Cafés, bakeries and ice-cream counters ask us for fresh whipped cream by the portion, without siphons or a bowl that spoils by evening. We need a refrigerated countertop machine that stores liquid cream and whips it as it is served.

1. Volume is 1,500 machines a year. Factory cost should stay under 850 euros, tooling included.
2. It stands between other machines on a 600 mm deep counter, with the bend of its cord inside that depth. It may be 240 mm wide and, closed, 520 mm high.
3. Two people carry it to the counter. Mass is 25 kg at most.
4. Staff serve into vessels up to 220 mm tall, and onto a cake 260 mm across centred under the outlet.
5. One filling takes a 1 litre and a 0.5 litre carton.
6. It delivers at least 1 litre of whipped cream a minute, at no less than twice the volume of the liquid. Staff can adjust the air. It must not drip between portions.
7. Cream stays at 5 °C or below everywhere up to the outlet, in rooms up to 32 °C.
8. One hand starts and stops it, with no more than 15 N. Someone leaning on the serving end with 100 N must neither damage it nor tip it.
9. Staff clean it daily. Everything that cream touches must come apart or lie open to a cloth or brush, with one ordinary spanner at most. A leak must show, not collect inside.
10. It runs from an earthed 230 V, 50 Hz socket shared with other machines, so 450 W at most. The housing meets IP21. No mains voltage may reach the part that staff press with wet hands.

---

**What the counter and the cake leave room for**

A 260 mm cake needs 130 mm in front of the cabinet. I put the nozzle's axis 155 mm out, which leaves 25 mm. The head then ends 182 mm in front of the front panel.

The cold tub and the compressor are the two large volumes. Side by side, a 130 mm compressor shell and a 205 mm insulated tub need 335 mm, against 240 allowed. One behind the other they take 104 + 254 mm. With 182 mm for the head and 65 mm for the cord's bend that is 605 mm, before any panels. So they are stacked. The 220 mm vessel wants a high outlet anyway, and the room below it is free for the cooling unit. The deck between them lies 259 mm above the counter, and the nozzle's tip ends up at 267 mm.

**Pump cream and air together, whip them in a still tube**

A driven beater near the outlet would whip well, but it needs a second drive and another shaft seal to clean. Instead the pump draws in cream and air together and forces both through a fixed labyrinth. This is an acetal rod with 33 baffles in a tube of 12 mm bore. Each baffle has a gate on the side opposite its neighbours'. The rod pulls out by a tab.

A gear pump could give the flow, but it has a second bearing and teeth to brush. I choose a rotor with two sprung vanes, which take up their own wear. The bore is 28 mm, the rotor sits 2 mm off centre and the chamber is 9 mm high. The largest and smallest cells differ by 2 × 2 × 28 = 112 mm², so a turn sweeps 112 × 9 × 2 = 2.0 cm³. At 1,400 rpm that is 47 cm³/s. The brief needs 17, and the rest covers slip and compressed air.

I allow 6 bar for the labyrinth. That takes 0.6 MPa × 2.0 cm³ / 2π = 0.19 N·m, without friction. A 120 W motor gives about 0.8 N·m. At 60% efficiency it draws 200 W, and with 70 W for the compressor and 18 W for the fan the machine stays near 300 W. A 250 W motor would break the 450 W limit.

A blocked labyrinth raises 2π × 0.8 / 2.0 cm³, about 25 bar, at rated torque. Over the 40 mm face seal that is 3.1 kN, or 78 MPa in each of the two M6 studs. The shaft seal is bought for 25 bar.

**A pump that lifts out of its own cold tub**

Outside the tub, the pump would need its own cooling and a cream pipe. Inside, it stands in the cold beside the container, with the motor upright below the deck. At cleaning, a flat flange with a flush shaft seal stays in the tub, with its two studs and two dowels. Casing, port disc and cover lift off two studs after two 10 mm dome nuts are undone. Two dowels out of line let casing and disc go on one way only.

What passes the seal falls into a sump in the acetal spacer under the flange. A weir keeps it from the motor, and a pipe leads it out below the base.

**Carrying cold out to the nozzle**

Refrigerant pipe in the arm would tie the front panel to a brazed circuit. An aluminium sleeve round the whipping tube carries the cold instead. Its root is bedded in a turn of the coil and its nose enters the outlet body. Adding up length over conductivity and area, each watt costs about 2.4 K from root to nose. In stainless it would cost about 25 K. The sleeve stands 0.75 mm clear of the tube near the cold root and 0.1 mm clear over the last 53 mm, so the root doesn't freeze the cream.

The coil runs along the tub's walls, round the pump's foot and under the container. The loop at the foot takes up heat that shaft and screws bring up from the motor.

**The press of a hand**

The round head is itself the control. It slides down 3 mm on a post and on the nozzle, and trips a sealed microswitch. The switch carries only 24 V and works the pump through a relay. The head spring has a rate of 0.58 N/mm and is pressed 9 mm at full stroke, which gives 5.2 N.

At the end of the stroke, ribs in the cover land on the outlet body, so a leaning hand doesn't load the switch. At the head's front edge, 100 N × 182 mm puts up to 18.2 N·m on the arm's root. Its screw rows are 45 mm apart, so the upper two screws carry about 200 N each. A 2 mm steel plate behind the 1 mm front leads this toward the motor bracket. Alone, the 86 mm wide plate would bend at 18,200 / (86 × 2² / 6) = 317 MPa, above the 270 MPa tensile strength that DX51D guarantees. How much the front, top frame and sleeve relieve it has to be worked out, or the plate made thicker or ribbed.

The same press could tip the machine. On feet under the cabinet's corners it would set 100 N × 195 mm = 19.5 N·m against 196 N × 122 mm = 24 N·m from the weight, 1.2 times at best. So two 25 × 8 mm stainless bars under the base carry the front feet 27 mm further forward. They end 25 mm in front of the cabinet, just short of the cake.

**Air in, no drips out**

A needle screw sets the air through a 1.5 mm orifice. Its 4° flank and 0.5 mm pitch give about four turns of control. A check valve keeps cream out of the orifice.

At the outlet a sprung cone closes an 8 mm seat. Its 3.4 N over 50 mm² needs 0.7 bar to open, which the pump gives and standing cream doesn't.

**Processes that suit 1,500 a year**

The cost aim decides the cabinet. A mould for so large a shell, at perhaps 60,000 euros, would put 40 euros on every machine of the first year. Folded sheet needs none: 1 mm stainless 304 panels on a 2 mm galvanised chassis, with one bend radius.

- The tub is drawn from 1 mm 304, with 15 mm corners and a 6 mm floor radius. Its holes are pierced afterwards.
- Lid, frame, arm and head are moulded in ABS and the container in polypropylene, with draft and even walls. The labyrinth rod is moulded too, since turning and milling 33 baffles would cost more each time.
- Flange, casing, tube, outlet body, nozzle and regulator are turned from 304 bar and then milled. The pump cover is milled, with straight passages.
- Rotor and port disc are stainless 420, hardened and ground, because they run face to face with 0.05 mm of play.
- The foot bars are sawn from 304 flat bar, drilled, tapped and notched for the leak pipe. Turned over, the same bar fits the other side.
- Foam is moulded round the finished tub, coil and sleeve.

**Bought parts**

Compressor, condenser, drier, fan, thermostat, relay unit, switches, shaft seal and O-rings are catalogue items. But the compressor drawn runs on R134a, which the EU has barred from new commercial refrigerators since 2022. One for R600a or R290 must replace it, with capillary and electrics chosen anew for a flammable gas. The motor's maker supplies it with our face and a tang on the shaft. Toothed washers lock the 18 panel screws against vibration. Steel sleeves keep the screws' preload off the plastic top frame.

**Order of assembly**

1. Fit compressor, condenser and pipes to the base, then the bracket with the electrics.
2. Lower in the spacer with its leak pipe, then the foamed cold cell. Braze and charge the circuit.
3. Fit the rear. Slide the front, with the arm on it, over the lagged sleeve. Screw the foot bars under both, and the feet into the bars.
4. Bring the motor in from the right and screw the pump flange down into it. Close the sides and fit the top frame.
5. Stack the pump. Pin on whipping tube and outlet, and snap on the head.
6. Add container, regulator, suction pipe and lid.

**Check against the brief**

1. Cost: not costed. Folded panels, bar stock and the moulded rod serve it. Parts, labour and tooling have still to be added up against the 850 euros before release.
2. Size: met. Width is 216 of 240 mm over the side screws, height 465 of 520 mm, and depth about 518 of 600 mm with the cord's bend. In a 240 mm gap the air slots in the sides have 15 mm of room each; whether that cools enough is to be tested.
3. Mass: estimated at 21 kg of the 25 allowed, to be weighed.
4. Serving room: met for vessels 220 mm tall, with 267 mm under the nozzle and 155 mm to the front. The right-hand foot bar comes within 133 mm of the nozzle's axis, 3 mm from the cake's edge, so a plate or board lying under the cake can be about 265 mm across at most. On a 600 mm counter the cake's front edge hangs over by about 20 mm. Centred under the nozzle, it also reaches 63 mm past a 240 mm gap, in front of the machine on the right. Questions to the buyer: is that one shallow enough, and may the cake overhang the counter?
5. Filling: met. The container holds 1.64 litres to the brim, against 1.5 filled in.
6. Flow, volume gain and dripping: to be tested. The swept volume has margin, 47 against 17 cm³/s. Air adjustment: met, by a screw under the lid.
7. Temperature: to be tested. A capillary thermostat would hold the floor under the container between −1 and 4 °C. In a 32 °C room the pump would then reach about 6.5 °C and the outlet, with its bare steel nozzle, about 7.5 °C. So an electronic thermostat holds that floor between 0 and 1 °C. Its upper limit is 3 K lower, which by the same estimate leaves 6.5 − 3 = 3.5 °C at the pump and 7.5 − 3 = 4.5 °C at the outlet. Whether so thin a margin holds, and whether the compressor still rests long enough between starts, has to be tried.
8. Hand force: to be tested. I expect up to 11 N when pressed off centre. Leaning: to be tested, once the arm plate's stress is settled. 100 N on the head's front edge acts 168 mm in front of the front feet, 16.8 N·m. The weight would resist with 206 N × 149 mm = 30.7 N·m if it were centred. From the masses of the parts I estimate that it lies about 20 mm further forward, which leaves 206 N × 129 mm = 26.6 N·m, 1.6 times the load.
9. Cleaning: met for the cream's path, with two pins, two nuts and one 10 mm spanner. Missed for the sump and leak pipe, which a leak wets and which stay closed in daily cleaning. Leaks past the shaft seal do show under the base. Instead of sump and pipe, a higher pump flange must hold the weir and have windows under the seal, which let a leak out into the open tub, where it shows and a brush reaches it. The 55 mm left below the height limit allow for that. But it lifts pump, whipping tube and head, so the tub, the coil and the arm's fixing have to be worked out again.
10. Power: about 300 W, to be measured. IP21: to be tested; the air slots are 5 mm wide and in upright walls only. Head voltage: met, 24 V.

Two weak spots remain. There is no relief valve, which saves a part to clean, but a blocked tube loads the pump to 25 bar, and briefly more before the motor stalls. A relief valve from the pump's outlet to its inlet must open just above the working 6 bar, and come apart for cleaning. Its seat and spring, for the pump's full 47 cm³/s, and its place in the pump cover have still to be worked out. And a dry pump can't push air past the outlet valve, so staff must wet it after a dry reassembly. Whether it then primes against the valve's 0.7 bar has to be tried; if not, the valve needs a softer spring.

**Next**

The model that follows has neither the relief valve nor the flange with windows yet. Both hold up its release, and so do the refrigerant, the arm plate, the costing and the tests of leaning and temperature.

1. Settle the arm plate's stress, then lean on a sample with 100 N.
2. Work out the relief valve and try it on a blocked tube.
3. Choose the compressor for R600a or R290, then measure the temperatures in a 32 °C room with it and the electronic thermostat.
4. Redraw the pump flange with its windows.
5. Add up the cost against the 850 euros.

design.py (build123d, millimetres) builds the pieces and their assembly, and ends with product, the parts list, where each made piece names the folder of its shop programs. Part 1 of 3:

FILE: design.py
"""Countertop whipped cream machine: cooled 1.5 litre container, vane pump, labyrinth and star nozzle."""

from functools import cache
from math import asin, atan2, cos, degrees, radians, sin, tan

from build123d import *


# Cabinet; its heights count from the underside of the base
WIDTH, DEPTH, CABINET_H = 210, 270, 340
FRONT = -DEPTH / 2
PANEL, BEND_R = 1, 2
FOLD = PANEL + BEND_R
INSIDE_W = WIDTH - 2 * PANEL
FOOT_D, FOOT_L, FOOT_STUD = 22, 16, 8
BAR_W, BAR_T, BAR_X, BAR_ENDS, BAR_NOTCH = 25, 8, 89, (-160, 132), 18  # the bars that carry the feet
FOOT_H = FOOT_L + BAR_T + PANEL
FOOT_Y, BAR_SCREW_Y = (-149, 100), (-122, 122)
FEET, BAR_SCREWS = ([(x, y) for x in (-BAR_X, BAR_X) for y in along] for along in (FOOT_Y, BAR_SCREW_Y))
SWITCH_AT, ROCKER_THROW, SWITCH_CUT = (-73, 199), 16, (30, 22)  # standard cut-out of a two-pole rocker switch
SILL_STUD = 10  # holds the front's fold under the base
RETURN, LEDGE, SIDE_LEDGE, SIDE_SETBACK = 20, 22, 12, 4  # folds and laps of the panels
CHASSIS, SKIRT, SKIRT_SCREW = 2, 22, 14  # base and bracket with their flanges
SIDE_SKIRT_L, REAR_SKIRT_W = 224, 150
DECK_H, LEG_X, LEG_Y, LEG_FOOT = 234, (-52, 72), FRONT + 3, 32  # motor bracket
LEG_SCREWS = [(x, LEG_Y + 24) for x in (-18, 60)]
SCREW_ROWS = (SKIRT_SCREW, DECK_H - SKIRT_SCREW)
SIDE_SCREWS, REAR_SCREWS = (-90, 90), (-55, 55)
SLOT_L, SLOT_W, SLOT_PITCH, SLOT_ROWS, SLOT_Z = 40, 5, (46, 12), 10, 86  # air slots
GLAND_AT = (-30, 180)
M4_CLEAR, M6_CLEAR, CLINCH_M4, CLINCH_M6 = 4.5, 6.6, 5.4, 8.7
LOCK_T = 1  # height of a toothed lock washer M4

# Top frame and lid
WALL, THIN_WALL, DRAFT, FINE_DRAFT, COVE_R = 2.5, 2, 1, 0.6, 0.6
CORNER_R, NECK_IN, NECK_R, NECK_H, FRAME_H = 5, 8, 8, 5, 12
UPSTAND, FRAME_SKIRT, SEALANT, WELL_D, FRAME_SCREW = 3, 11, 1, 9.5, (80, 120)
FRAME_SLEEVE = (4.3, 6, WALL)  # bore, outside, length: it takes the screw's preload off the plastic
FRAME_SCREWS = [(i * FRAME_SCREW[0], j * FRAME_SCREW[1]) for j in (-1, 1) for i in (-1, 1)]
LID_FRONT, LID_BACK, LID_OFF = 47, 89, 220
RECESS_W, RECESS_L, RECESS_Y, RECESS_FLOOR = 96, 56, 6, 55
LINER, LINER_H, LINER_DRAFT, LINER_R = 1.5, 42, 3, 6

# Arm, head and nozzle; their heights count from the axis of the whipping tube
HEAD_X, HEAD_OUT = 53, 155
HEAD_D, HEAD_H, HEAD_RIM, HEAD_EDGE_R, HEAD_RIM_R, HEAD_GAP = 54.5, 55.5, -24, 2.5, 1.2, 1.2
ARM_L, ARM_R = 141, 2.5
ARM_ROOT, ARM_TIP = (78, -35.5, 32), (51.5, -19.5, 30.5)  # width, underside, top
ARM_SCREWS = [(x, z) for x in (-28, 28) for z in (-24, 21)]
ARM_HOLE, ARM_LAP, ARM_SEAT, LEAD_D, LEAD_X, LEAD_HOLE, LEAD_SLOT = 49, 10, 9, 3, -30.5, 4, (7, 18)
RELIEF_W, RELIEF_L, RELIEF_DEPTH = 8, 3, 0.6  # for the gate of the arm's base
PLATE_W, PLATE_Z, PLATE_STUDS = 86, (-95, 34), [(-26, -84), (9, -84)]  # the arm's backing plate
STROKE, RIB_T, RIB_ANGLES, FLOOR_UP, BEAD, BEAD_RAMP = 3, 2, (30, 150, 270), 1.5, 0.45, 55
POST_D, POST_TOP, POST_SOCKET, GUIDE_PLAY, SPRING_SEAT = 5, 26, (7.8, 8), 0.3, (8.5, 1.5)
COLLAR_D, COLLAR_H, HEAD_FLOOR_D = 28, 5.5, HEAD_D - 2 * THIN_WALL - 0.1
# Subminiature microswitch to DIN 41635 B; its simulated roller lever trips 10.7 +-0.8 above the holes
MICRO, MICRO_HOLES = (20, 6.4, 10), [(-4.75, 2.5), (4.75, 2.5)]
LEVER_AT, LEVER_L, LEVER_W, LEVER_R, LEVER_SWING = (-7.5, 9), 15.5, 4, 1.3, 13
MICRO_X, MICRO_Y, MICRO_Z = -4, 15.2, 14.5
NOSE_LEAD = (MICRO_X, MICRO_Z + 7.5)
NOZZLE_D, NOZZLE_L, NOZZLE_CONE, NOZZLE_TIP = 23.5, 34, 10.5, 9.5
TEETH, TOOTH_GAP, TOOTH_L, NOZZLE_TURN = 6, 3, 11.5, -15
GRIP_GROOVES, GRIP_W, GRIP_DEPTH = (8.3, 11.6, 14.9), 1, 0.3
NOZZLE_THREAD, NOZZLE_BORE, NOZZLE_MOUTH, NOZZLE_PITCH, THROAT_ANGLE = 20, 16, 8, 1, 60  # M20 x 1
BODY_D, BODY_TOP, WAIST_D, WAIST_Z, STEM_D, NIPPLE_L = 40, 13.5, 28, -15, 22, 13  # outlet body
BODY_BOTTOM, CEILING = HEAD_RIM + FLOOR_UP + THIN_WALL, HEAD_RIM + HEAD_H - THIN_WALL
NOZZLE_Z = BODY_BOTTOM - THIN_WALL - STROKE - 0.2
NIPPLE_END = NOZZLE_Z - NIPPLE_L
NIPPLE_GROOVE, NIPPLE_GROOVE_W, NOZZLE_SEAL_D = 18.2, 2.2, 20.6  # for an O-ring 18 x 1.5
CHAMBER_D, SEAT_Z, SEAT_D, PASSAGE, DUCT, DUCT_PAST = 15, -12, 8, 6, 8, 3.5
VALVE_D, VALVE_STEM, VALVE_LIFT, VALVE_HEAD = 10, 4, 3, 2.5
INSERT_D, INSERT_T, INSERT_HOLE, INSERT_PCD = 18, 5, 2.5, 9.5
INSERT_THREAD, INSERT_PITCH, INSERT_L, INSERT_TAPPED, INSERT_RELIEF = 16, 1, 8, 10, (14.5, 2)  # M16 x 1

# Cold cell
TUB_W, TUB_L, TUB_H, TUB_R, TUB_FLOOR_R = 164, 220, 79, 15, 6  # inside
FOAM_W, FOAM_L, FOAM_FLOOR, TAPE = 205, 254, 20, 0.2
BOX_W, BOX_L, BOX_H, BOX_R, BOX_RIM, BOX_Y = 148, 132, 94, 14, 3, 36  # cream container
HANDLE, HANDLE_EYE, HANDLE_BAR = (60, 31), (44, 18), 6
SLEEVE_D, SLEEVE_BORE, SLEEVE_GUIDE, SLEEVE_GUIDE_L = 35, 21.5, 20.2, 53
SLEEVE_END, SLEEVE_HOLE, SLEEVE_TAIL, SLEEVE_FLAT = 25, 25.3, 3, 5.5
LAGGING_WALL, LAGGING_L = 6, 90
DRAIN_D, DRAIN_WALL, DRAIN_AT, DRAIN_END = 8, 1, (-20, -38), FOOT_H - 4

# Vane pump; its cells grow on the left and shrink on the right
PUMP_D, FLANGE_H, CASING_FLOOR, CASING_H, DISC_T, COVER_W, COVER_H, COVER_R = 64, 8, 13, 9, 3.5, 56, 27, 3
BORE_D, BORE_LEAD, ROTOR_D, PLAY, FINGER_GROOVE = 28, 0.3, 24, 0.05, (60, -6, 3)
ECCENTRIC = (BORE_D - ROTOR_D) / 2
SHAFT_D, SEAL_D, SEAL_H = 10, 22, 7  # lip seal 10 x 22 x 7
HUB_D, HUB_BORE, BUSH_L = 15, 17, 12  # plain bearing 15 x 17 x 12
BUSH_PRESS, BUSH_OVER = 0.06, 0.02  # its interference, and its bore's oversize once it is pressed in
HUB_L, HUB_HOLE, TANG_T, TANG_L, TANG_SLOT, SHAFT_FLOAT = 12.5, 10.6, 4.5, 5.5, 12.6, 1
VANE_T, VANE_L, VANE_POCKET, VANE_GRIP, SLOT_FLOOR, SLOT_R = 5, 10, (3.2, 3.8), (2.9, 5), -0.8, 0.5
BOLT_R, COUNTERBORE, STUD_L, STUD_DEPTH = 25, (8, 5.5), 65, 7
DOWEL_D, DOWEL_L, DOWEL_TIGHT, DOWEL_SLIP = 4, 32, 3.97, 4.2
PORT_R, PORT_W, PORT_ARC, PORT_AT, PORT_POCKET, FEED_W = 13, 4.5, (10, 60), (12, 4.5), 4, 4
FACE_GROOVE, FLANGE_REBATE, GROOVE_W, GROOVE_DEPTH = 40, 58, 2.7, 1.6  # for O-rings of 2 cord
MOTOR_SPIGOT, SPIGOT_L, SPIGOT_ROOM = 32, 4, 0.5
SUMP_D, SUMP_Z, WEIR_D, WEIR_Z, SHAFT_HOLE = 26, 5, 14, 12, 11
LEAK_ANGLE, LEAK_Z, LEAK_SOCKET, LEAK_R, LEAK_DECK_R, LEAK_BEND = -40, 8, 7.9, (20, 56), 53, 20
PUMP_X, PUMP_Y = HEAD_X - PORT_AT[0], -67

# Whipping tube and labyrinth
TUBE_D, TUBE_BORE, SOCKET_D, SOCKET_L, END_PLAY, SEAL_LAND = 20, 12, 18, 18, 0.5, 3
MOUTH_D, MOUTH_L, LEAD_IN = 20.2, 10, 0.5  # the wide mouth keeps the O-ring off the pin hole
PIN_D, PIN_HOLE, PIN_X, PIN_IN, PIN_BEND = 4, 4.2, 9.5, 6.5, 6
PIN_PATH = [(0, 0, -26), (0, 0, PIN_BEND), (0, -20, PIN_BEND)]
BAFFLES, BAFFLE_PITCH, BAFFLE_D, BAFFLE_T, ROD_CORE, ROD_FIN, FIN_T = 33, 6, 11.7, 2, 3.2, 6, 1.6
GATE_W, GATE_R, TAB_W, TAB_L, TAB_EYE = 2.5, 4, 6, 11, 3

# Air regulator; its heights count from the top of the pump cover
REGULATOR_D, REGULATOR_H, REGULATOR_BORE = 26, 68, 5
PLUG_D, PLUG_L, INLET_Z, INLET_STOP, INLET_SEAL, CREAM_JET = 12, 14, 40, 4, 7, 2.5
LIP_T, LIP_FLAT, BAYONET_D, BAYONET_W, BAYONET_Y, BAYONET_TAPPED = 2.3, 11.5, 22.5, 3, 16, 8
CHECK_Z, ORIFICE_PLATE_D, ORIFICE_T, ORIFICE_D, AIR_HOLE, AIR_HOLE_Z = 46.5, 7.3, 2, 1.5, 2, 54
AIR_THREAD, AIR_PITCH, AIR_THREAD_L, AIR_RELIEF, AIR_OPEN = 8, 0.5, 10.5, 2, 0.75  # M8 x 0.5
KNOB_D, KNOB_H, TICKS, TICK_L, TICK_W, TICK_DEPTH = 24, 7, 10, 3, 1, 0.3
NEEDLE_TIP, NEEDLE_ROOT, NEEDLE_ANGLE, NEEDLE_SHANK = 1.2, 1.6, 4, 4
SUCTION_D, SUCTION_WALL, SUCTION_BEND, INLET_D = 8, 1, 20, 8.2
SUCTION_PATH = [(0, INLET_STOP, 0), (0, 60, 0), (0, 60, -94)]

# Springs: wire, outside diameter, active coils, free length
VANE_SPRING, VALVE_SPRING = (0.4, 3, 18, 21.5), (0.7, 8, 6, 20)
HEAD_SPRING, AIR_SPRING = (0.8, 10, 8, 22), (0.8, 7, 5, 15)

# Heights over the counter
FLOOR_Z, DECK_Z, TOP_Z = FOOT_H + CHASSIS, FOOT_H + DECK_H, FOOT_H + CABINET_H
LID_Z, MOTOR_Z = TOP_Z + FRAME_H, DECK_Z - CHASSIS
TUB_Z = DECK_Z + FOAM_FLOOR + PANEL
FLANGE_Z = TUB_Z + FLANGE_H
CASING_Z = FLANGE_Z + CASING_FLOOR
COVER_Z = CASING_Z + CASING_H + DISC_T
TUBE_Z, REGULATOR_Z = COVER_Z + COVER_H / 2, COVER_Z + COVER_H
HEAD_Y = FRONT - HEAD_OUT
TUBE_Y = PUMP_Y - COVER_W / 2 + SOCKET_L - END_PLAY
TUBE_L = TUBE_Y - (HEAD_Y + BODY_D / 2 - SOCKET_L + END_PLAY)
NOSE_Y = HEAD_OUT - HEAD_D / 2 - HEAD_GAP
SLEEVE_SEAT, SLEEVE_Y = NOSE_Y - ARM_SEAT, -TUB_L / 2 - PANEL
SLEEVE_L = SLEEVE_Y - (HEAD_Y + BODY_D / 2 - MOUTH_L + 2 * END_PLAY)
LEVER_UP, LEVER_DOWN = (degrees(asin((CEILING - z - MICRO_Z - LEVER_AT[1] - LEVER_R) / LEVER_L)) for z in (0, STROKE))
ORIFICE_Z, KNOB_Z = CHECK_Z + 1, REGULATOR_H + AIR_OPEN
VANE_SPRING_L = BORE_D - 2 * (VANE_L - VANE_GRIP[1])
VALVE_SPRING_L = SEAT_Z - VALVE_HEAD - NIPPLE_END - INSERT_L
HEAD_SPRING_L = CEILING - BODY_TOP
AIR_SPRING_L = KNOB_Z - AIR_THREAD_L - ORIFICE_Z - ORIFICE_T

# Cooling unit and electrics
COMPRESSOR_AT, CONDENSER_AT, CAPACITOR_AT = (15, 72), (-85, -40), (-8, -12)
MOUNTS = [(x, y) for x in (-62, 62) for y in (-40, 40)]
MOUNT_H, CONDENSER_T, CONDENSER_FEET, FAN_Z, FAN_T = 15, 28, [(9, -68), (9, 68)], 84, 38
FAN_HOLES = [(x, y) for x in (-52.5, 52.5) for y in (-52.5, 52.5)]  # 120 mm fan, holes 105 apart
BLOCK_AT, THERMOSTAT_AT, RELAY_AT, EARS = (-15, 180), (-12, 75), (35, 26), (-24, 24)  # on the bracket's leg
EARTHS, FRONT_EARTH, LEAD_DOWN = [(-35, 206), (-42, 150)], (12, 170), (17, -119)
PIPE_D, PIPE_WALL, BRAZE_Z, BRAZE_LAP, GROMMET_WALL, DRIER_Z = 6, 0.8, FOOT_H + 162, 8, 2, 34
COIL_X, COIL_Y, COIL_R, HEEL_R = (size + PANEL + PIPE_D / 2 for size in (TUB_W / 2, TUB_L / 2, TUB_R, TUB_FLOOR_R))
PASS_X, PASS_Y, PASS_Z = 66, [-28 + 2 * COIL_R * k for k in range(4)], TUB_Z - PANEL - PIPE_D / 2
LIQUID_AT, RETURN_AT, SENSOR_AT = TAILS = [(-COIL_X, 40), (-64, PASS_Y[3]), (-COIL_X, PASS_Y[3] - COIL_R)]
# The coil runs along the tub's walls, round the root of the cold sleeve and back, then under the floor:
# round the pump's foot, where it takes up the heat that comes from the motor, and under the container
LAP = [(-COIL_X, COIL_Y), (COIL_X, COIL_Y), (COIL_X, -COIL_Y), (HEAD_X - COIL_R, -COIL_Y)]
LOOP_R = (PUMP_D + PIPE_D) / 2 + 1
LOOP = [(PUMP_X + i * LOOP_R, PUMP_Y - LOOP_R) for i in (-1, 1)]
PASSES = [(-COIL_X, PASS_Y[0]), (PUMP_X - LOOP_R, PASS_Y[0]), *LOOP, (PUMP_X + LOOP_R, PASS_Y[1]),
          *[((-1) ** k * PASS_X, y) for k in (1, 2) for y in PASS_Y[k:k + 2]], RETURN_AT]
COIL_PATH = [(*LIQUID_AT, BRAZE_Z), *[(*p, TUBE_Z - COIL_R) for p in [LIQUID_AT, *LAP]],
             *[(*p, TUBE_Z + COIL_R) for p in [*LAP[::-1], PASSES[0]]], *[(*p, PASS_Z) for p in PASSES], (*RETURN_AT, BRAZE_Z)]
COIL_BENDS = [HEEL_R if corner == (*PASSES[0], PASS_Z) else LOOP_R if corner[:2] in LOOP else COIL_R for corner in COIL_PATH[1:-1]]
# The thermostat feels the floor under the cream, midway between the coil's last two passes
POCKET_PATH = [(*SENSOR_AT, DECK_Z - 16), (*SENSOR_AT, PASS_Z), (0, SENSOR_AT[1], PASS_Z)]
# Both of the compressor's pipes make a loop, so that it can rock on its mounts
HOT_GAS_OUT, HOT_GAS_IN, HOT_GAS_X, HOT_GAS_Z = (-10, 100), (CONDENSER_AT[0], 5), 80, BRAZE_Z + 40
HOT_GAS_LOOP = [HOT_GAS_OUT, (HOT_GAS_X, HOT_GAS_OUT[1]), (HOT_GAS_X, HOT_GAS_IN[1]), HOT_GAS_IN]
DISCHARGE_PATH = [(*HOT_GAS_OUT, BRAZE_Z), *[(*p, HOT_GAS_Z) for p in HOT_GAS_LOOP], (*HOT_GAS_IN, BRAZE_Z)]
RETURN_D, RETURN_WALL, RETURN_Z, INTAKE_X, INTAKE_Z = 8, 0.9, FLOOR_Z + 55, 88, FLOOR_Z + 100
RISER_AT, INTAKE_AT = ((x, RETURN_AT[1] - 2 * COIL_R) for x in (RETURN_AT[0], INTAKE_X))
RETURN_PATH = [(*RETURN_AT, BRAZE_Z + BRAZE_LAP), (*RETURN_AT, RETURN_Z), (*RISER_AT, RETURN_Z), (*RISER_AT, BRAZE_Z),
               (*INTAKE_AT, BRAZE_Z), (*INTAKE_AT, INTAKE_Z)]
LEAK_PATH = [(LEAK_R[0], 0, LEAK_Z), (LEAK_R[1], 0, LEAK_Z), (LEAK_R[1], 0, DRAIN_END - DECK_Z)]


def polar(radius, *angles):
    return [(radius * cos(radians(a)), radius * sin(radians(a))) for a in angles]


def shifted(points, by, way=1):
    return [(x + way * by[0], y + way * by[1]) for x, y in points]


PUMP_SCREWS, PUMP_STUDS = polar(BOLT_R, 0, 90, 180, 270), polar(BOLT_R, 45, 225)
PUMP_DOWELS = polar(BOLT_R, 135, 300)  # out of line, so that casing and port disc go on one way only
LEAK_AT, LEAK_DECK_AT = shifted(polar(LEAK_R[1], LEAK_ANGLE) + polar(LEAK_DECK_R, LEAK_ANGLE), (PUMP_X, PUMP_Y))
INSERT_HOLES = polar(INSERT_PCD / 2, *range(0, 360, 60))
INLET_AT, BAYONET_AT = (-PORT_AT[0], PORT_AT[1]), (-PORT_AT[0], PORT_AT[1] + BAYONET_Y)
COVER_PIN, BODY_PIN = (PORT_AT[0] + PIN_X, PIN_IN - COVER_W / 2), (PIN_X, BODY_D / 2 - PIN_IN)
CUT, CENTRE = Mode.SUBTRACT, [(0, 0)]


# Features: each is a sketch and its extrusion, revolution or sweep in the part being built

def drafted(sketch, plane, amount, angle, mode):
    """An extrusion that narrows away from its sketch."""
    with BuildPart() as feature:
        extrude(sketch, amount)
    way = Plane(plane.origin, z_dir=plane.z_dir * amount)
    add([body.draft(body.faces().filter_by(way, reverse=True), way, angle) if angle else body
         for body in feature.solids()], mode=mode)


def boss(d, start, end, at=CENTRE, on=Plane.XY, draft=0, mode=Mode.ADD):
    with BuildSketch(on.offset(start)) as outline, Locations(*at):
        Circle(d / 2)
    drafted(outline.sketch, on.offset(start), end - start, draft, mode)


def hole(d, start, end, at=CENTRE, on=Plane.XY, draft=0):
    boss(d, start, end, at, on, draft, CUT)


def pad(width, length, start, end, r=0, at=CENTRE, on=Plane.XY, draft=0, mode=Mode.ADD):
    with BuildSketch(on.offset(start)) as outline, Locations(*at):
        RectangleRounded(width, length, r) if r else Rectangle(width, length)
    drafted(outline.sketch, on.offset(start), end - start, draft, mode)


def hexagon(across, start, end, mode=Mode.ADD):
    with BuildSketch(Plane.XY.offset(start)) as outline:
        RegularPolygon(across / 2, 6, major_radius=False)
    extrude(outline.sketch, end - start, mode=mode)


def turned(outside, inside=None, mode=Mode.ADD):
    """A body about z; both profiles run the same way as (diameter, z)."""
    inside = inside or [(0, outside[0][1]), (0, outside[-1][1])]
    with BuildSketch(Plane.XZ) as section:
        Polygon(*[(d / 2, z) for d, z in [*outside, *inside[::-1]]], align=None)
    revolve(section.sketch, Axis.Z, mode=mode)


def groove(d0, d1, z0, z1):
    turned([(d1, z0), (d1, z1)], [(d0, z0), (d0, z1)], CUT)

def folded(corners, thickness, start, end, on):
    """Sheet whose outer face runs counterclockwise through the corners."""
    with BuildSketch(on.offset(start)) as section:
        with BuildLine():
            Polyline(*corners)
            offset(amount=thickness, side=Side.LEFT)
        make_face()
        for rank, radius in ((1, BEND_R), (0, BEND_R + thickness)):
            fillet([section.vertices().sort_by_distance(corner)[rank] for corner in corners[1:-1]], radius)
    extrude(section.sketch, end - start, dir=on.z_dir)


def cove(piece):
    """Rounds the sharp inside corners of a moulding."""
    normals = {}
    for face in piece.faces():
        for edge in face.edges():
            normals.setdefault(edge, []).append(face.normal_at(edge @ 0.5))
    sharp = {edge: pair[0] - pair[-1] for edge, pair in normals.items() if pair[0].get_angle(pair[-1]) > 30}
    fillet([edge for edge, aside in sharp.items() if piece.part.is_inside(edge @ 0.5 + aside / 50)], COVE_R)


def bent(path, radius, d, wall=0):
    """Rod or tube round the square corners of a path, with one radius or a list of them."""
    points, radii = [Vector(p) for p in path], radius if isinstance(radius, list) else [radius] * len(path)
    with BuildPart() as piece:
        with BuildLine():
            here = points[0]
            for corner, after, r in zip(points[1:], points[2:], radii):
                way = (corner - here).normalized()
                if here != corner - way * r:
                    Line(here, corner - way * r)
                here = corner + (after - corner).normalized() * r
                TangentArc(corner - way * r, here, tangent=way)
            Line(here, points[-1])
        with BuildSketch(Plane(points[0], z_dir=points[1] - points[0])):
            Circle(d / 2)
            if wall:
                Circle(d / 2 - wall, mode=CUT)
        sweep()
    return piece.part

# Cabinet

def end_panel():
    """The folds that front and rear share."""
    x, (screw_x, screw_y) = INSIDE_W / 2, FRAME_SCREW
    folded([(-x, RETURN), (-x, 0), (x, 0), (x, RETURN)], PANEL, BEND_R, CABINET_H - FOLD, Plane.XY)
    folded([(LEDGE, CABINET_H), (0, CABINET_H), (0, -PANEL), (LEDGE, -PANEL)], PANEL, FOLD - x, x - FOLD, Plane.YZ)
    hole(M6_CLEAR, -PANEL, 0, shifted(BAR_SCREWS[::2], (0, -FRONT)))
    # The flanges close each top corner but for a small relief
    corner_l, corner_y = RETURN - FOLD - 0.5, (RETURN + FOLD + 0.5) / 2
    pad(INSIDE_W, corner_l, CABINET_H - PANEL, CABINET_H, at=[(0, corner_y)])
    pad(PANEL, corner_l, CABINET_H - FOLD, CABINET_H - PANEL - 0.2, at=[(i * (x - PANEL / 2), corner_y) for i in (-1, 1)])
    hole(CLINCH_M4, CABINET_H - PANEL, CABINET_H, [(i * screw_x, DEPTH / 2 - screw_y) for i in (-1, 1)])


def air_slots(columns):
    with BuildSketch(Plane.XZ) as slots, Locations((0, SLOT_Z)), GridLocations(*SLOT_PITCH, columns, SLOT_ROWS):
        SlotOverall(SLOT_L, SLOT_W)
    extrude(slots.sketch, -PANEL, mode=CUT)


def arm_holes(at, thickness):
    """For the arm's screws, the switch lead and the lagged sleeve, over which the front slides on and off."""
    hole(ARM_HOLE, 0, -thickness, [at], Plane.XZ)
    hole(4, 0, -thickness, shifted(ARM_SCREWS, at), Plane.XZ)
    pad(*LEAD_SLOT, 0, -thickness, 3, shifted([(LEAD_X, LEAD_HOLE - LEAD_SLOT[1] / 2)], at), Plane.XZ, mode=CUT)


def make_arm_plate():
    """It backs the front under the arm's screws, and leads their load into the motor bracket."""
    low, high = PLATE_Z
    with BuildPart() as plate:
        pad(PLATE_W, high - low, 0, -CHASSIS, 4, [(0, (low + high) / 2)], Plane.XZ)
        arm_holes((0, 0), CHASSIS)
        hole(4, 0, -CHASSIS, PLATE_STUDS, Plane.XZ)
    return plate.part


def make_front_panel():
    with BuildPart() as panel:
        end_panel()
        with BuildSketch(), Locations((0, LEDGE)):
            SlotCenterToCenter(2 * (LEDGE - SILL_STUD), M4_CLEAR, rotation=90)
        extrude(amount=-PANEL, mode=CUT)
        pad(*SWITCH_CUT, 0, -PANEL, at=[SWITCH_AT], on=Plane.XZ, mode=CUT)
        arm_holes((HEAD_X, TUBE_Z - FOOT_H), PANEL)
        hole(4, 0, -WIDTH / 2, [FRONT_EARTH], Plane.YZ)
    return panel.part


def make_rear_panel():
    # The shell is a rear and two sides, since the brake can't close so deep a U
    with BuildPart() as panel:
        end_panel()
        air_slots(3)
        hole(M4_CLEAR, 0, -PANEL, [(x, z) for x in REAR_SCREWS for z in SCREW_ROWS], Plane.XZ)
        hole(16.3, 0, -PANEL, [(-GLAND_AT[0], GLAND_AT[1])], Plane.XZ)  # M16 cable gland
    return panel.part


def make_side_panel():
    with BuildPart() as panel:
        pad(DEPTH - 2 * SIDE_SETBACK, PANEL, BEND_R, CABINET_H - FOLD, at=[(0, PANEL / 2)])
        half = DEPTH / 2 - LEDGE - 0.5
        folded([(SIDE_LEDGE, CABINET_H), (0, CABINET_H), (0, CABINET_H / 2)], PANEL, -half, half, Plane.YZ)
        air_slots(4)
        hole(M4_CLEAR, 0, -PANEL, [(x, z) for x in SIDE_SCREWS for z in SCREW_ROWS], Plane.XZ)
    return panel.part


def chassis_tray():
    """A plate with side and rear flanges for the panels' clinch nuts."""
    x, y, fold = INSIDE_W / 2, DEPTH / 2 - PANEL, CHASSIS + BEND_R
    front, back = LEG_Y + fold, y - fold
    pad(2 * (x - fold), back - front, 0, CHASSIS, at=[(0, (front + back) / 2)])
    folded([(-x, SKIRT), (-x, 0), (x, 0), (x, SKIRT)], CHASSIS, -SIDE_SKIRT_L / 2, SIDE_SKIRT_L / 2, Plane.XZ)
    folded([(0, 0), (y, 0), (y, SKIRT)], CHASSIS, -REAR_SKIRT_W / 2, REAR_SKIRT_W / 2, Plane.YZ)
    hole(CLINCH_M4, -x, x, [(along, SKIRT_SCREW) for along in SIDE_SCREWS], Plane.YZ)
    hole(CLINCH_M4, 0, -y, [(along, SKIRT_SCREW) for along in REAR_SCREWS], Plane.XZ)


def make_base():
    with BuildPart() as base:
        chassis_tray()
        pad(INSIDE_W - 2 * (CHASSIS + BEND_R), LEDGE, 0, CHASSIS, at=[(0, LEG_Y + LEDGE / 2)])
        hole(CLINCH_M6, 0, CHASSIS, BAR_SCREWS)
        hole(6, 0, CHASSIS, shifted(MOUNTS, COMPRESSOR_AT))
        hole(4, 0, CHASSIS, [(0, FRONT + SILL_STUD), *shifted(CONDENSER_FEET, CONDENSER_AT)])
        hole(M4_CLEAR, 0, CHASSIS, LEG_SCREWS)
        hole(9, 0, CHASSIS, [CAPACITOR_AT])
        hole(DRAIN_D + 2 * GROMMET_WALL, 0, CHASSIS, [DRAIN_AT, LEAK_AT])
    return base.part


def make_foot_bar():
    """It carries the front feet forward, so that a hand leaning on the head can't tip the machine.
    A notch lets the leak pipe drip past; turned over, the bar fits the other side."""
    (front, back), half = BAR_ENDS, BAR_T / 2
    notch_x = LEAK_AT[0] - BAR_X + (BAR_NOTCH - BAR_W) / 2
    with BuildPart() as bar:
        pad(BAR_W, back - front, -half, half, 4, [(0, (front + back) / 2)])
        hole(M6_CLEAR, -half, half, [(0, y) for y in BAR_SCREW_Y])
        hole(6, -half, half, [(0, y) for y in FOOT_Y])
        pad(BAR_W, BAR_NOTCH, -half, half, 4, [(notch_x, LEAK_AT[1])], mode=CUT)
    return bar.part


def make_motor_bracket():
    """The deck's top is z = 0."""
    foot, pump = CHASSIS - DECK_H, (PUMP_X, PUMP_Y)
    studs = [*EARTHS, *[(x + ear, z) for x, z in (BLOCK_AT, THERMOSTAT_AT, RELAY_AT) for ear in EARS]]
    with BuildPart() as bracket:
        chassis_tray()
        mirror(about=Plane.XY, mode=Mode.REPLACE)
        folded([(0, 0), (LEG_Y, 0), (LEG_Y, foot), (LEG_Y + LEG_FOOT, foot)], CHASSIS, *LEG_X, Plane.YZ)
        hole(MOTOR_SPIGOT + SPIGOT_ROOM, -CHASSIS, 0, [pump])
        hole(M4_CLEAR, -CHASSIS, 0, shifted(PUMP_SCREWS, pump))
        for d, places in ((PIPE_D, TAILS), (DRAIN_D, [DRAIN_AT]), (LEAD_D, [LEAD_DOWN])):
            hole(d + 2 * GROMMET_WALL, -CHASSIS, 0, places)
        hole(2 * DRAIN_D, -CHASSIS, 0, [LEAK_DECK_AT])
        hole(CLINCH_M4, foot, foot + CHASSIS, LEG_SCREWS)
        hole(4, -LEG_Y - CHASSIS, -LEG_Y, shifted(studs, (0, -DECK_H)), Plane.XZ)
        hole(M4_CLEAR, -LEG_Y - CHASSIS, -LEG_Y, shifted(PLATE_STUDS, (HEAD_X, TUBE_Z - DECK_Z)), Plane.XZ)
    return bracket.part


def make_top_frame():
    plate, neck_w, neck_l = FRAME_H - WALL, WIDTH - 2 * NECK_IN, DEPTH - 2 * NECK_IN
    mouth_w, mouth_l, mouth_r = TUB_W - 2 * SEALANT, TUB_L - 2 * SEALANT, TUB_R - SEALANT
    with BuildPart() as neck:
        pad(neck_w, neck_l, plate, 0, NECK_R, draft=DRAFT)
        pad(neck_w - 2 * WALL, neck_l - 2 * WALL, 0, plate, NECK_R - WALL, draft=DRAFT, mode=CUT)
    with BuildPart() as frame:
        pad(WIDTH, DEPTH, NECK_H, FRAME_H, CORNER_R, draft=FINE_DRAFT)
        pad(WIDTH - 2 * WALL, DEPTH - 2 * WALL, NECK_H, plate, CORNER_R - WALL, draft=DRAFT, mode=CUT)
        add(neck.part)
        boss(WELL_D + 2 * THIN_WALL, plate, 0, FRAME_SCREWS, draft=DRAFT)
        # A skirt reaches down into the tub, so that no cold metal is bare, and an upstand locates the lid
        pad(mouth_w, mouth_l, plate, -FRAME_SKIRT, mouth_r, draft=DRAFT)
        pad(mouth_w, mouth_l, FRAME_H, FRAME_H + UPSTAND, mouth_r, draft=LINER_DRAFT)
        for end in (FRAME_H + UPSTAND, -FRAME_SKIRT):
            pad(mouth_w - 2 * WALL, mouth_l - 2 * WALL, NECK_H, end, mouth_r - WALL, draft=-FINE_DRAFT, mode=CUT)
        hole(WELL_D, FRAME_H, WALL, FRAME_SCREWS, draft=DRAFT)
        hole(M6_CLEAR, 0, WALL, FRAME_SCREWS)  # play round the sleeves lets the frame grow with heat
        cove(frame)
    return frame.part


@cache
def lid_form(inset):
    """The wedge of the lid with its recess, so far under the outer skin."""
    slope = degrees(atan2(LID_BACK - LID_FRONT, DEPTH))
    top = Plane(Pos(0, 0, (LID_FRONT + LID_BACK) / 2) * Rot(slope, 0, 0))
    with BuildPart() as form:
        pad(WIDTH - 2 * inset, DEPTH - 2 * inset, 0, LID_BACK + 1, draft=DRAFT)
        split(bisect_by=top.offset(-inset), keep=Keep.BOTTOM)
        fillet(form.edges().filter_by_position(Axis.Z, 1, LID_BACK), CORNER_R - inset)
        pad(RECESS_W + 2 * inset, RECESS_L + 2 * inset, LID_BACK, RECESS_FLOOR - inset, 2.5 + inset,
            at=[(0, RECESS_Y)], draft=DRAFT, mode=CUT)
        fillet(form.faces().filter_by(Plane.XY).sort_by(Axis.Z)[-1].edges(), 1.2 + inset)
        fillet(form.faces().filter_by(top)[0].inner_wires()[0].edges(), 1)
    return form.part


@cache
def liner_form(skin):
    """The hollow under the lid, grown by a skin."""
    with BuildPart() as form:
        pad(TUB_W + 1 + 2 * skin, TUB_L + 1 + 2 * skin, 0, LINER_H + skin, TUB_R + skin, draft=LINER_DRAFT)
        fillet(form.edges().group_by(Axis.Z)[-1], LINER_R + skin)
    return form.part


def make_lid():
    with BuildPart() as lid:
        add(lid_form(0))
        add(lid_form(WALL), mode=CUT)
    return lid.part


def make_lid_core():
    with BuildPart() as core:
        add(lid_form(WALL))
        split(bisect_by=Plane.XY.offset(LINER))
        add(liner_form(LINER), mode=CUT)
    return core.part


def make_lid_liner():
    with BuildPart() as liner:
        pad(WIDTH - 3 * WALL, DEPTH - 3 * WALL, 0, LINER)
        add(liner_form(LINER))
        add(liner_form(0), mode=CUT)
    return liner.part


# Arm and head

def arm_taper(length, inset):
    """The arm's body from the front panel outward, so far under its skin."""
    sections = []
    for y in (0, length):
        width, low, high = (a + (b - a) * y / ARM_L for a, b in zip(ARM_ROOT, ARM_TIP))
        with BuildSketch(Plane.XZ.offset(y)) as section, Locations((0, (low + high) / 2)):
            RectangleRounded(width - 2 * inset, high - low - 2 * inset, max(ARM_R - inset, 1))
        sections.append(section.sketch)
    loft(sections, ruled=True)


def make_arm():
    head, nest_d = [(0, -HEAD_OUT)], HEAD_D + 2 * HEAD_GAP
    posts, post_end = shifted(MICRO_HOLES, (MICRO_X, MICRO_Z)), HEAD_OUT - MICRO_Y - MICRO[1] / 2
    with BuildPart() as hollow:
        arm_taper(ARM_L - 6, THIN_WALL)
        hole(nest_d + 2 * THIN_WALL, -HEAD_H, HEAD_H, head)
    with BuildPart() as arm:
        arm_taper(ARM_L, 0)
        add(hollow.part, mode=CUT)
        # A relief inside the root takes the stub of the base's gate, so that the bond line closes
        pad(RELIEF_W, 2 * RELIEF_DEPTH, 0, RELIEF_L, 0.5, [(0, ARM_ROOT[2] - THIN_WALL)], Plane.XZ, DRAFT, CUT)
        boss(SLEEVE_END + 2 * WALL, NOSE_Y + 5, SLEEVE_SEAT + 1, on=Plane.XZ, draft=DRAFT)  # the cold sleeve's seat
        hole(nest_d, -HEAD_H, HEAD_H, head)
        hole(SLEEVE_HOLE, SLEEVE_SEAT, ARM_L, on=Plane.XZ, draft=FINE_DRAFT)
        # Two webbed posts carry the dispense switch inside the head
        boss(5, NOSE_Y - 0.1, post_end, posts, Plane.XZ, DRAFT)
        pad(6, 1.5, NOSE_Y - 0.1, post_end, at=[(MICRO_X, posts[0][1])], on=Plane.XZ, draft=DRAFT)
        hole(1.8, post_end, post_end - 8, posts, Plane.XZ, FINE_DRAFT)
        hole(LEAD_HOLE, NOSE_Y - 3, NOSE_Y + 1, [NOSE_LEAD], Plane.XZ)
    return arm.part


def arm_base_holes(mode):
    for d, length, at in ((2.9, ARM_LAP + 3, ARM_SCREWS), (ARM_HOLE, WALL, CENTRE), (LEAD_HOLE, WALL, [(LEAD_X, 0)])):
        boss(d, 0, length, at, Plane.XZ, FINE_DRAFT, mode)


def make_arm_base():
    width, low, high = ARM_ROOT
    with BuildPart() as base:
        arm_taper(ARM_LAP, THIN_WALL + PLAY)
        pad(width - 9, high - low - 8.5, ARM_LAP, WALL, 1, [(0, (low + high) / 2 + 0.5)], Plane.XZ, DRAFT, CUT)
        boss(7.5, WALL, ARM_LAP + 3, ARM_SCREWS, Plane.XZ, DRAFT)
        arm_base_holes(CUT)
        cove(base)
    return base.part


def head_slot(mode):
    """The opening toward the arm: it straddles the switch posts and the cold sleeve, which keeps the head from turning."""
    pad(SLEEVE_END + 1, HEAD_D / 2, 0, HEAD_H - THIN_WALL - 1, at=[(0, HEAD_D / 2)], draft=FINE_DRAFT, mode=mode)


@cache
def head_cup():
    inside = HEAD_D - 2 * THIN_WALL
    with BuildPart() as cup:
        boss(HEAD_D, 0, HEAD_H, draft=FINE_DRAFT)
        fillet(cup.edges().sort_by(Axis.Z)[-1], HEAD_EDGE_R)
        fillet(cup.edges().sort_by(Axis.Z)[0], HEAD_RIM_R)
        hole(inside, 0, HEAD_H - THIN_WALL, draft=FINE_DRAFT)
        fillet(cup.faces().filter_by(Plane.XY).sort_by(Axis.Z)[-2].edges(), 0.8)
        # The floor snaps behind a bead, whose ramp lets go at a firm pull
        bead = [(inside, 0), (inside - 2 * BEAD, FLOOR_UP - BEAD / tan(radians(BEAD_RAMP))), (inside, FLOOR_UP)]
        turned([(inside + 1, 0), (inside + 1, FLOOR_UP)], bead)
    return cup.part


def make_head_cover():
    ceiling, wall_r = HEAD_H - THIN_WALL, HEAD_D / 2 - THIN_WALL + 0.8
    with BuildPart() as cover:
        add(head_cup())
        head_slot(CUT)
        # Ribs stand clear of the outlet body; their ends seat the floor and their steps end the stroke
        for angle in RIB_ANGLES:
            for edge, end in ((BODY_D / 2 + 1, FLOOR_UP + THIN_WALL), (BODY_D / 2 - 4, BODY_TOP - HEAD_RIM + STROKE)):
                pad(wall_r - edge, RIB_T, ceiling, end, at=[((wall_r + edge) / 2, 0)],
                    on=Plane.XY.rotated((0, 0, angle)), draft=FINE_DRAFT)
        # A socket inside the spring slides on the outlet body's post
        boss(POST_SOCKET[0], ceiling, ceiling - POST_SOCKET[1], draft=FINE_DRAFT)
        hole(POST_D + GUIDE_PLAY, ceiling, ceiling - POST_SOCKET[1], draft=-FINE_DRAFT)
    return cover.part


def make_head_floor():
    """Its collar slides on the nozzle, which keeps it on the outlet body when the cover is off."""
    with BuildPart() as floor:
        boss(HEAD_FLOOR_D, 0, THIN_WALL)
        boss(COLLAR_D, 0, -COLLAR_H, draft=DRAFT)
        hole(NOZZLE_D + GUIDE_PLAY, 0, -COLLAR_H, draft=-FINE_DRAFT)
        hole(STEM_D + 0.5, THIN_WALL, 0, draft=-FINE_DRAFT)
    return floor.part


# Cold cell

@cache
def tub_form(skin):
    """The room in the tub, grown by a skin; its floor is z = 0."""
    with BuildPart() as form:
        pad(TUB_W + 2 * skin, TUB_L + 2 * skin, -skin, TUB_H, TUB_R + skin)
        fillet(form.edges().group_by(Axis.Z)[0], TUB_FLOOR_R + skin)
    return form.part


def make_cold_tub():
    with BuildPart() as tub:
        add(tub_form(PANEL))
        add(tub_form(0), mode=CUT)
        hole(SUMP_D + SPIGOT_ROOM, -PANEL, 0, [(PUMP_X, PUMP_Y)])
        hole(DRAIN_D + 2 * PLAY, -PANEL, 0, [DRAIN_AT])
        hole(M4_CLEAR, -PANEL, 0, shifted(PUMP_SCREWS, (PUMP_X, PUMP_Y)))
        hole(SLEEVE_HOLE, 0, TUB_L, [(HEAD_X, TUBE_Z - TUB_Z)], Plane.XZ)
    return tub.part


def make_rim_sealant():
    """The bead of sealant between the tub's rim and the frame's skirt."""
    skirt, plate = TOP_Z - FRAME_SKIRT - TUB_Z, LID_Z - WALL - TUB_Z
    with BuildPart() as bead:
        pad(TUB_W, TUB_L, skirt, TUB_H, TUB_R)
        pad(TUB_W + 2 * PANEL, TUB_L + 2 * PANEL, TUB_H, TUB_H + 2 * SEALANT, TUB_R + PANEL)
        pad(TUB_W - 2 * SEALANT, TUB_L - 2 * SEALANT, plate, skirt, TUB_R - SEALANT, draft=DRAFT, mode=CUT)
    return bead.part


def make_drain_pipe():
    return ring(DRAIN_D - 2 * DRAIN_WALL, DRAIN_D, TUB_Z - DRAIN_END)


def make_evaporator():
    return bent(COIL_PATH, COIL_BENDS, PIPE_D, PIPE_WALL)


def make_discharge_pipe():
    return bent(DISCHARGE_PATH, COIL_R, PIPE_D, PIPE_WALL)


def make_return_pipe():
    return bent(RETURN_PATH, COIL_R, RETURN_D, RETURN_WALL)


def make_sensor_pocket():
    # Its inner end is pinched shut and its mouth is stopped with putty
    return bent(POCKET_PATH, COIL_R, PIPE_D, PIPE_WALL)


def spigot(d, length, shoulder):
    """A turned end with its lead-in, from z = 0 down to the shoulder."""
    return [(d - 1, 0), (d, -1), (d, -length), (shoulder, -length)]

ROOT_D, ROOT_L, PIN_FLAT = 2 * COIL_R - PIPE_D - 4 * PLAY, PIPE_D + 2 * PLAY, PIN_X - PIN_D / 2 - PLAY
SLEEVE_ROOT = [*[(d, -SLEEVE_TAIL - z) for d, z in spigot(SLEEVE_END, SLEEVE_TAIL, ROOT_D)], (ROOT_D, ROOT_L), (SLEEVE_D, ROOT_L)]
SLEEVE_NOSE = [(d, SLEEVE_L + z) for d, z in spigot(SLEEVE_END - 2 * PLAY, SLEEVE_L - SLEEVE_Y + FRONT - SLEEVE_SEAT, SLEEVE_D)]


def make_cold_sleeve():
    """Its root lies on the tub's wall at z = 0, in the coil's turn; its nose carries the cold into the outlet body."""
    guide = SLEEVE_L - SLEEVE_GUIDE_L
    with BuildPart() as sleeve:
        turned(SLEEVE_ROOT + SLEEVE_NOSE[::-1])
        Hole(SLEEVE_GUIDE / 2)
        turned([(SLEEVE_BORE, -SLEEVE_TAIL), (SLEEVE_BORE, guide - 0.25), (SLEEVE_GUIDE, guide)], mode=CUT)
        # The locking pin lies on a flat, which keeps the head upright
        pad(SLEEVE_D, SLEEVE_D, SLEEVE_L - SLEEVE_FLAT, SLEEVE_L, at=[(PIN_FLAT + SLEEVE_D / 2, 0)], mode=CUT)
    return sleeve.part

@cache
def cell_form():
    """Tub, drain, the sleeve in its epoxy and the taped pipes, as they stand in the foaming mould; the deck is z = 0."""
    with BuildPart() as sleeve:
        turned(SLEEVE_ROOT + SLEEVE_NOSE[::-1])
        boss(2 * COIL_R + PIPE_D + 1, -SLEEVE_TAIL, PIPE_D + 2 * TAPE)
    with BuildPart() as form:
        add(Pos(0, 0, TUB_Z) * tub_form(PANEL))
        add(Pos(HEAD_X, SLEEVE_Y, TUBE_Z) * Rot(90, 0, 0) * sleeve.part)
        boss(DRAIN_D, DRAIN_END, TUB_Z, [DRAIN_AT])
        # Foil tape covers the coil's loop up to the pump spacer, a gap that foam wouldn't fill
        boss(2 * LOOP_R + PIPE_D + 1, PASS_Z - PIPE_D / 2 - 2 * TAPE, TUB_Z + TUB_FLOOR_R, [(PUMP_X, PUMP_Y)])
        add(bent(COIL_PATH, COIL_BENDS, PIPE_D + 2 * TAPE))
        add(bent(POCKET_PATH, COIL_R, PIPE_D + 2 * TAPE))
    return Pos(0, 0, -DECK_Z) * form.part


def make_insulation():
    """Foamed in place up to the tub's rim, so that no room air reaches tub or coil."""
    leak = Plane(Pos(PUMP_X, PUMP_Y) * Rot(0, 0, LEAK_ANGLE))
    with BuildPart() as foam:
        for end in (0, TUB_Z + TUB_H - DECK_Z):
            pad(FOAM_W, FOAM_L, TUBE_Z - DECK_Z, end, 10, draft=DRAFT)
        hole(PUMP_D, FOAM_FLOOR, 0, [(PUMP_X, PUMP_Y)], draft=-DRAFT)
        # Recesses for the grommets, the leak pipe and the switch lead
        hole(PIPE_D + 2 * GROMMET_WALL + 4, 0, 2, TAILS, draft=DRAFT)
        pad(PUMP_D / 2, DRAIN_D + 2, 0, LEAK_Z + DRAIN_D / 2 + 2, 2, [(LEAK_R[1] - 12, 0)], leak, DRAFT, CUT)
        pad(14, 20, 0, 14, 2, [(LEAD_DOWN[0], LEAD_DOWN[1] - 4)], draft=DRAFT, mode=CUT)
        add(cell_form(), mode=CUT)
    return foam.part


def make_arm_lagging():
    return ring(SLEEVE_D, SLEEVE_D + 2 * LAGGING_WALL, LAGGING_L)


def container_form(inset):
    with BuildPart() as form:
        pad(BOX_W - 2 * inset, BOX_L - 2 * inset, BOX_H, inset, BOX_R - inset, draft=DRAFT)
        fillet(form.edges().group_by(Axis.Z)[0], TUB_FLOOR_R - inset)
    return form.part


def handle_eye(side, mode):
    middle = BOX_H + HANDLE[1] - HANDLE_BAR - HANDLE_EYE[1] / 2
    pad(*HANDLE_EYE, side * (BOX_W / 2 - 1), side * (BOX_W / 2 + 40), 5, [(0, middle)], Plane.YZ, -DRAFT, mode)


def make_cream_container():
    """Two handles stand above the top frame, in the hollow of the lid."""
    with BuildPart() as box:
        add(container_form(0))
        pad(BOX_W + 2 * BOX_RIM, BOX_L + 2 * BOX_RIM, BOX_H - THIN_WALL, BOX_H, BOX_R + BOX_RIM)
        add(container_form(THIN_WALL), mode=CUT)
        pad(BOX_RIM, HANDLE[0], BOX_H, BOX_H + HANDLE[1], at=[(i * (BOX_W + 1) / 2, 0) for i in (-1, 1)], draft=FINE_DRAFT)
        fillet(box.edges().filter_by(Axis.X).group_by(Axis.Z)[-1], HANDLE_BAR + 2)
        cove(box)
        for side in (-1, 1):
            handle_eye(side, CUT)
    return box.part


# Pump

def make_pump_spacer():
    """It centres the flange on the motor's spigot. What leaks past the shaft seal is flung into its sump,
    where a weir keeps it from the motor, and the leak pipe takes it out under the base."""
    leak = Plane.YZ.rotated((0, 0, LEAK_ANGLE))
    with BuildPart() as spacer:
        boss(PUMP_D, 0, FOAM_FLOOR)
        hole(MOTOR_SPIGOT, 0, SPIGOT_L - CHASSIS + SPIGOT_ROOM)
        hole(SUMP_D, WEIR_Z, FOAM_FLOOR)
        groove(WEIR_D, SUMP_D, SUMP_Z, WEIR_Z)
        Hole(SHAFT_HOLE / 2)
        hole(M4_CLEAR, 0, FOAM_FLOOR, PUMP_SCREWS)
        hole(DRAIN_D - 2 * DRAIN_WALL, (WEIR_D + SUMP_D) / 4, PUMP_D, [(0, LEAK_Z)], leak)
        hole(LEAK_SOCKET, LEAK_R[0], PUMP_D, [(0, LEAK_Z)], leak)
        hole(LEAK_SOCKET, LEAK_R[0], LEAK_R[0] - 1, [(0, LEAK_Z)], leak, draft=59)
    return spacer.part


def make_leak_pipe():
    return bent(LEAK_PATH, LEAK_BEND, DRAIN_D, DRAIN_WALL)


FLANGE_PROFILE = [*[(d, -SPIGOT_L - z) for d, z in spigot(SUMP_D - 2 * PLAY, SPIGOT_L, FLANGE_REBATE)],
                  (FLANGE_REBATE, GROOVE_DEPTH), (PUMP_D, GROOVE_DEPTH), (PUMP_D, FLANGE_H)]


def make_pump_flange():
    """All that stays in the tub at cleaning: one flat face to wipe, with the shaft seal flush in it."""
    with BuildPart() as flange:
        turned(FLANGE_PROFILE)
        groove(FACE_GROOVE - 2 * GROOVE_W, FACE_GROOVE, FLANGE_H - GROOVE_DEPTH, FLANGE_H)
        hole(SEAL_D, FLANGE_H - SEAL_H, FLANGE_H)
        Hole(SHAFT_HOLE / 2)
        with Locations(Plane.XY.offset(FLANGE_H)), Locations(*PUMP_SCREWS):
            CounterBoreHole(M4_CLEAR / 2, COUNTERBORE[0] / 2, COUNTERBORE[1])
        hole(6, 0, FLANGE_H, PUMP_STUDS)
        hole(DOWEL_TIGHT, 0, FLANGE_H, PUMP_DOWELS)
    return flange.part


def make_pump_casing():
    """A cup with the rotor's bearing in its floor, at z = 0; it lifts out with rotor and vanes inside."""
    centre = [(0, -ECCENTRIC)]
    with BuildPart() as casing:
        boss(PUMP_D, -CASING_FLOOR, CASING_H)
        groove(FINGER_GROOVE[0], PUMP_D, *FINGER_GROOVE[1:])
        groove(FACE_GROOVE - 2 * GROOVE_W, FACE_GROOVE, CASING_H - GROOVE_DEPTH, CASING_H)
        hole(BORE_D, 0, CASING_H, centre)
        hole(BORE_D + 2 * BORE_LEAD, CASING_H, CASING_H - BORE_LEAD, centre, draft=45)
        Hole(HUB_BORE / 2)
        hole(PASSAGE, CASING_H - PORT_POCKET, CASING_H, [INLET_AT, PORT_AT])
        hole(M6_CLEAR, -CASING_FLOOR, CASING_H, PUMP_STUDS)
        hole(DOWEL_SLIP, -CASING_FLOOR, CASING_H, PUMP_DOWELS)
    return casing.part


def make_port_disc():
    with BuildPart() as disc:
        with BuildSketch():
            Circle(PUMP_D / 2)
            for start in (PORT_ARC[0], 180 - PORT_ARC[1]):
                with BuildLine(mode=Mode.PRIVATE) as port:
                    CenterArc((0, 0), PORT_R, start, PORT_ARC[1] - PORT_ARC[0])
                SlotArc(port.edge(), PORT_W, mode=CUT)
            # A branch of the outlet port leads its pressure behind the vanes
            with PolarLocations(PORT_R / 2, 1, sum(PORT_ARC) / 2):
                SlotCenterToCenter(PORT_R, FEED_W, mode=CUT)
        extrude(amount=DISC_T)
        hole(M6_CLEAR, 0, DISC_T, PUMP_STUDS)
        hole(M4_CLEAR, 0, DISC_T, PUMP_DOWELS)
    return disc.part


def tube_socket(face, mouth):
    hole(mouth, 0, MOUTH_L, on=face)
    hole(SOCKET_D + 2 * LEAD_IN, MOUTH_L, MOUTH_L + LEAD_IN, on=face, draft=45)
    hole(SOCKET_D, MOUTH_L, SOCKET_L, on=face)


def make_pump_cover():
    outlet, face = [(PORT_AT[0], COVER_H / 2)], COVER_W / 2
    with BuildPart() as cover:
        pad(COVER_W, COVER_W, 0, COVER_H, COVER_R)
        groove(FACE_GROOVE - 2 * GROOVE_W, FACE_GROOVE, 0, GROOVE_DEPTH)
        hole(M6_CLEAR, 0, COVER_H, PUMP_STUDS)
        hole(PASSAGE, 0, COVER_H, [INLET_AT])
        hole(PLUG_D, COVER_H - PLUG_L - END_PLAY, COVER_H, [INLET_AT])
        hole(PLUG_D + 2 * LEAD_IN, COVER_H, COVER_H - LEAD_IN, [INLET_AT], draft=45)
        hole(PASSAGE, 0, COVER_H / 2, [PORT_AT])
        hole(DUCT, face, -PORT_AT[1] - DUCT_PAST, outlet, Plane.XZ)
        tube_socket(Plane((PORT_AT[0], -face, COVER_H / 2), z_dir=(0, 1, 0)), MOUTH_D)
        hole(PIN_HOLE, 0, COVER_H, [COVER_PIN])
        hole(4, COVER_H - BAYONET_TAPPED, COVER_H, [BAYONET_AT])
    return cover.part


ROTOR_PROFILE = [(HUB_D - 1, -HUB_L), (HUB_D - 0.03, 0.5 - HUB_L), (HUB_D - 0.03, PLAY),
                 (ROTOR_D - 3 * PLAY, PLAY), (ROTOR_D - 3 * PLAY, CASING_H - PLAY)]


def make_rotor():
    """Its hub runs in the casing's bearing and floats on the tang of the motor shaft; the slot takes the vanes."""
    with BuildPart() as socket:
        pad(VANE_T, TANG_SLOT, -TANG_L - SLOT_R, 0, 2)
        fillet(socket.edges().group_by(Axis.Z)[0], SLOT_R)
    with BuildPart() as rotor:
        turned(ROTOR_PROFILE)
        fillet(rotor.edges().filter_by(GeomType.CIRCLE).group_by(Axis.Z)[2].sort_by(SortBy.RADIUS)[0], SLOT_R)
        hole(HUB_HOLE, -HUB_L, -TANG_L)
        add(socket.part, mode=CUT)
        pad(VANE_T, 2 * CASING_H, -BORE_D, BORE_D, SLOT_R, [(0, SLOT_FLOOR + CASING_H)], Plane.XZ, mode=CUT)
    return rotor.part


def make_vane():
    """Its tip is at the origin. The pocket's end grips the spring, so that both vanes and the spring stay together."""
    thick = VANE_T - 2 * PLAY
    with BuildPart() as vane:
        with BuildSketch(Plane.XY.offset(PLAY)), Locations((0, -VANE_L)):
            SlotOverall(2 * VANE_L, thick, rotation=90)
        extrude(amount=CASING_H - 2 * PLAY)
        split(bisect_by=Plane.XZ.offset(VANE_L), keep=Keep.BOTTOM)
        for d, depth in (VANE_POCKET, VANE_GRIP):
            hole(d, VANE_L, VANE_L - depth, [(0, CASING_H / 2)], Plane.XZ)
    return vane.part


# Whipping tube and outlet

TUBE_END = spigot(SOCKET_D - 2 * PLAY, SOCKET_L - MOUTH_L - END_PLAY, TUBE_D)
NOTCH_AT, NOTCH_W, KEY_W = SOCKET_L - END_PLAY - PIN_IN, PIN_D + 0.4, 2
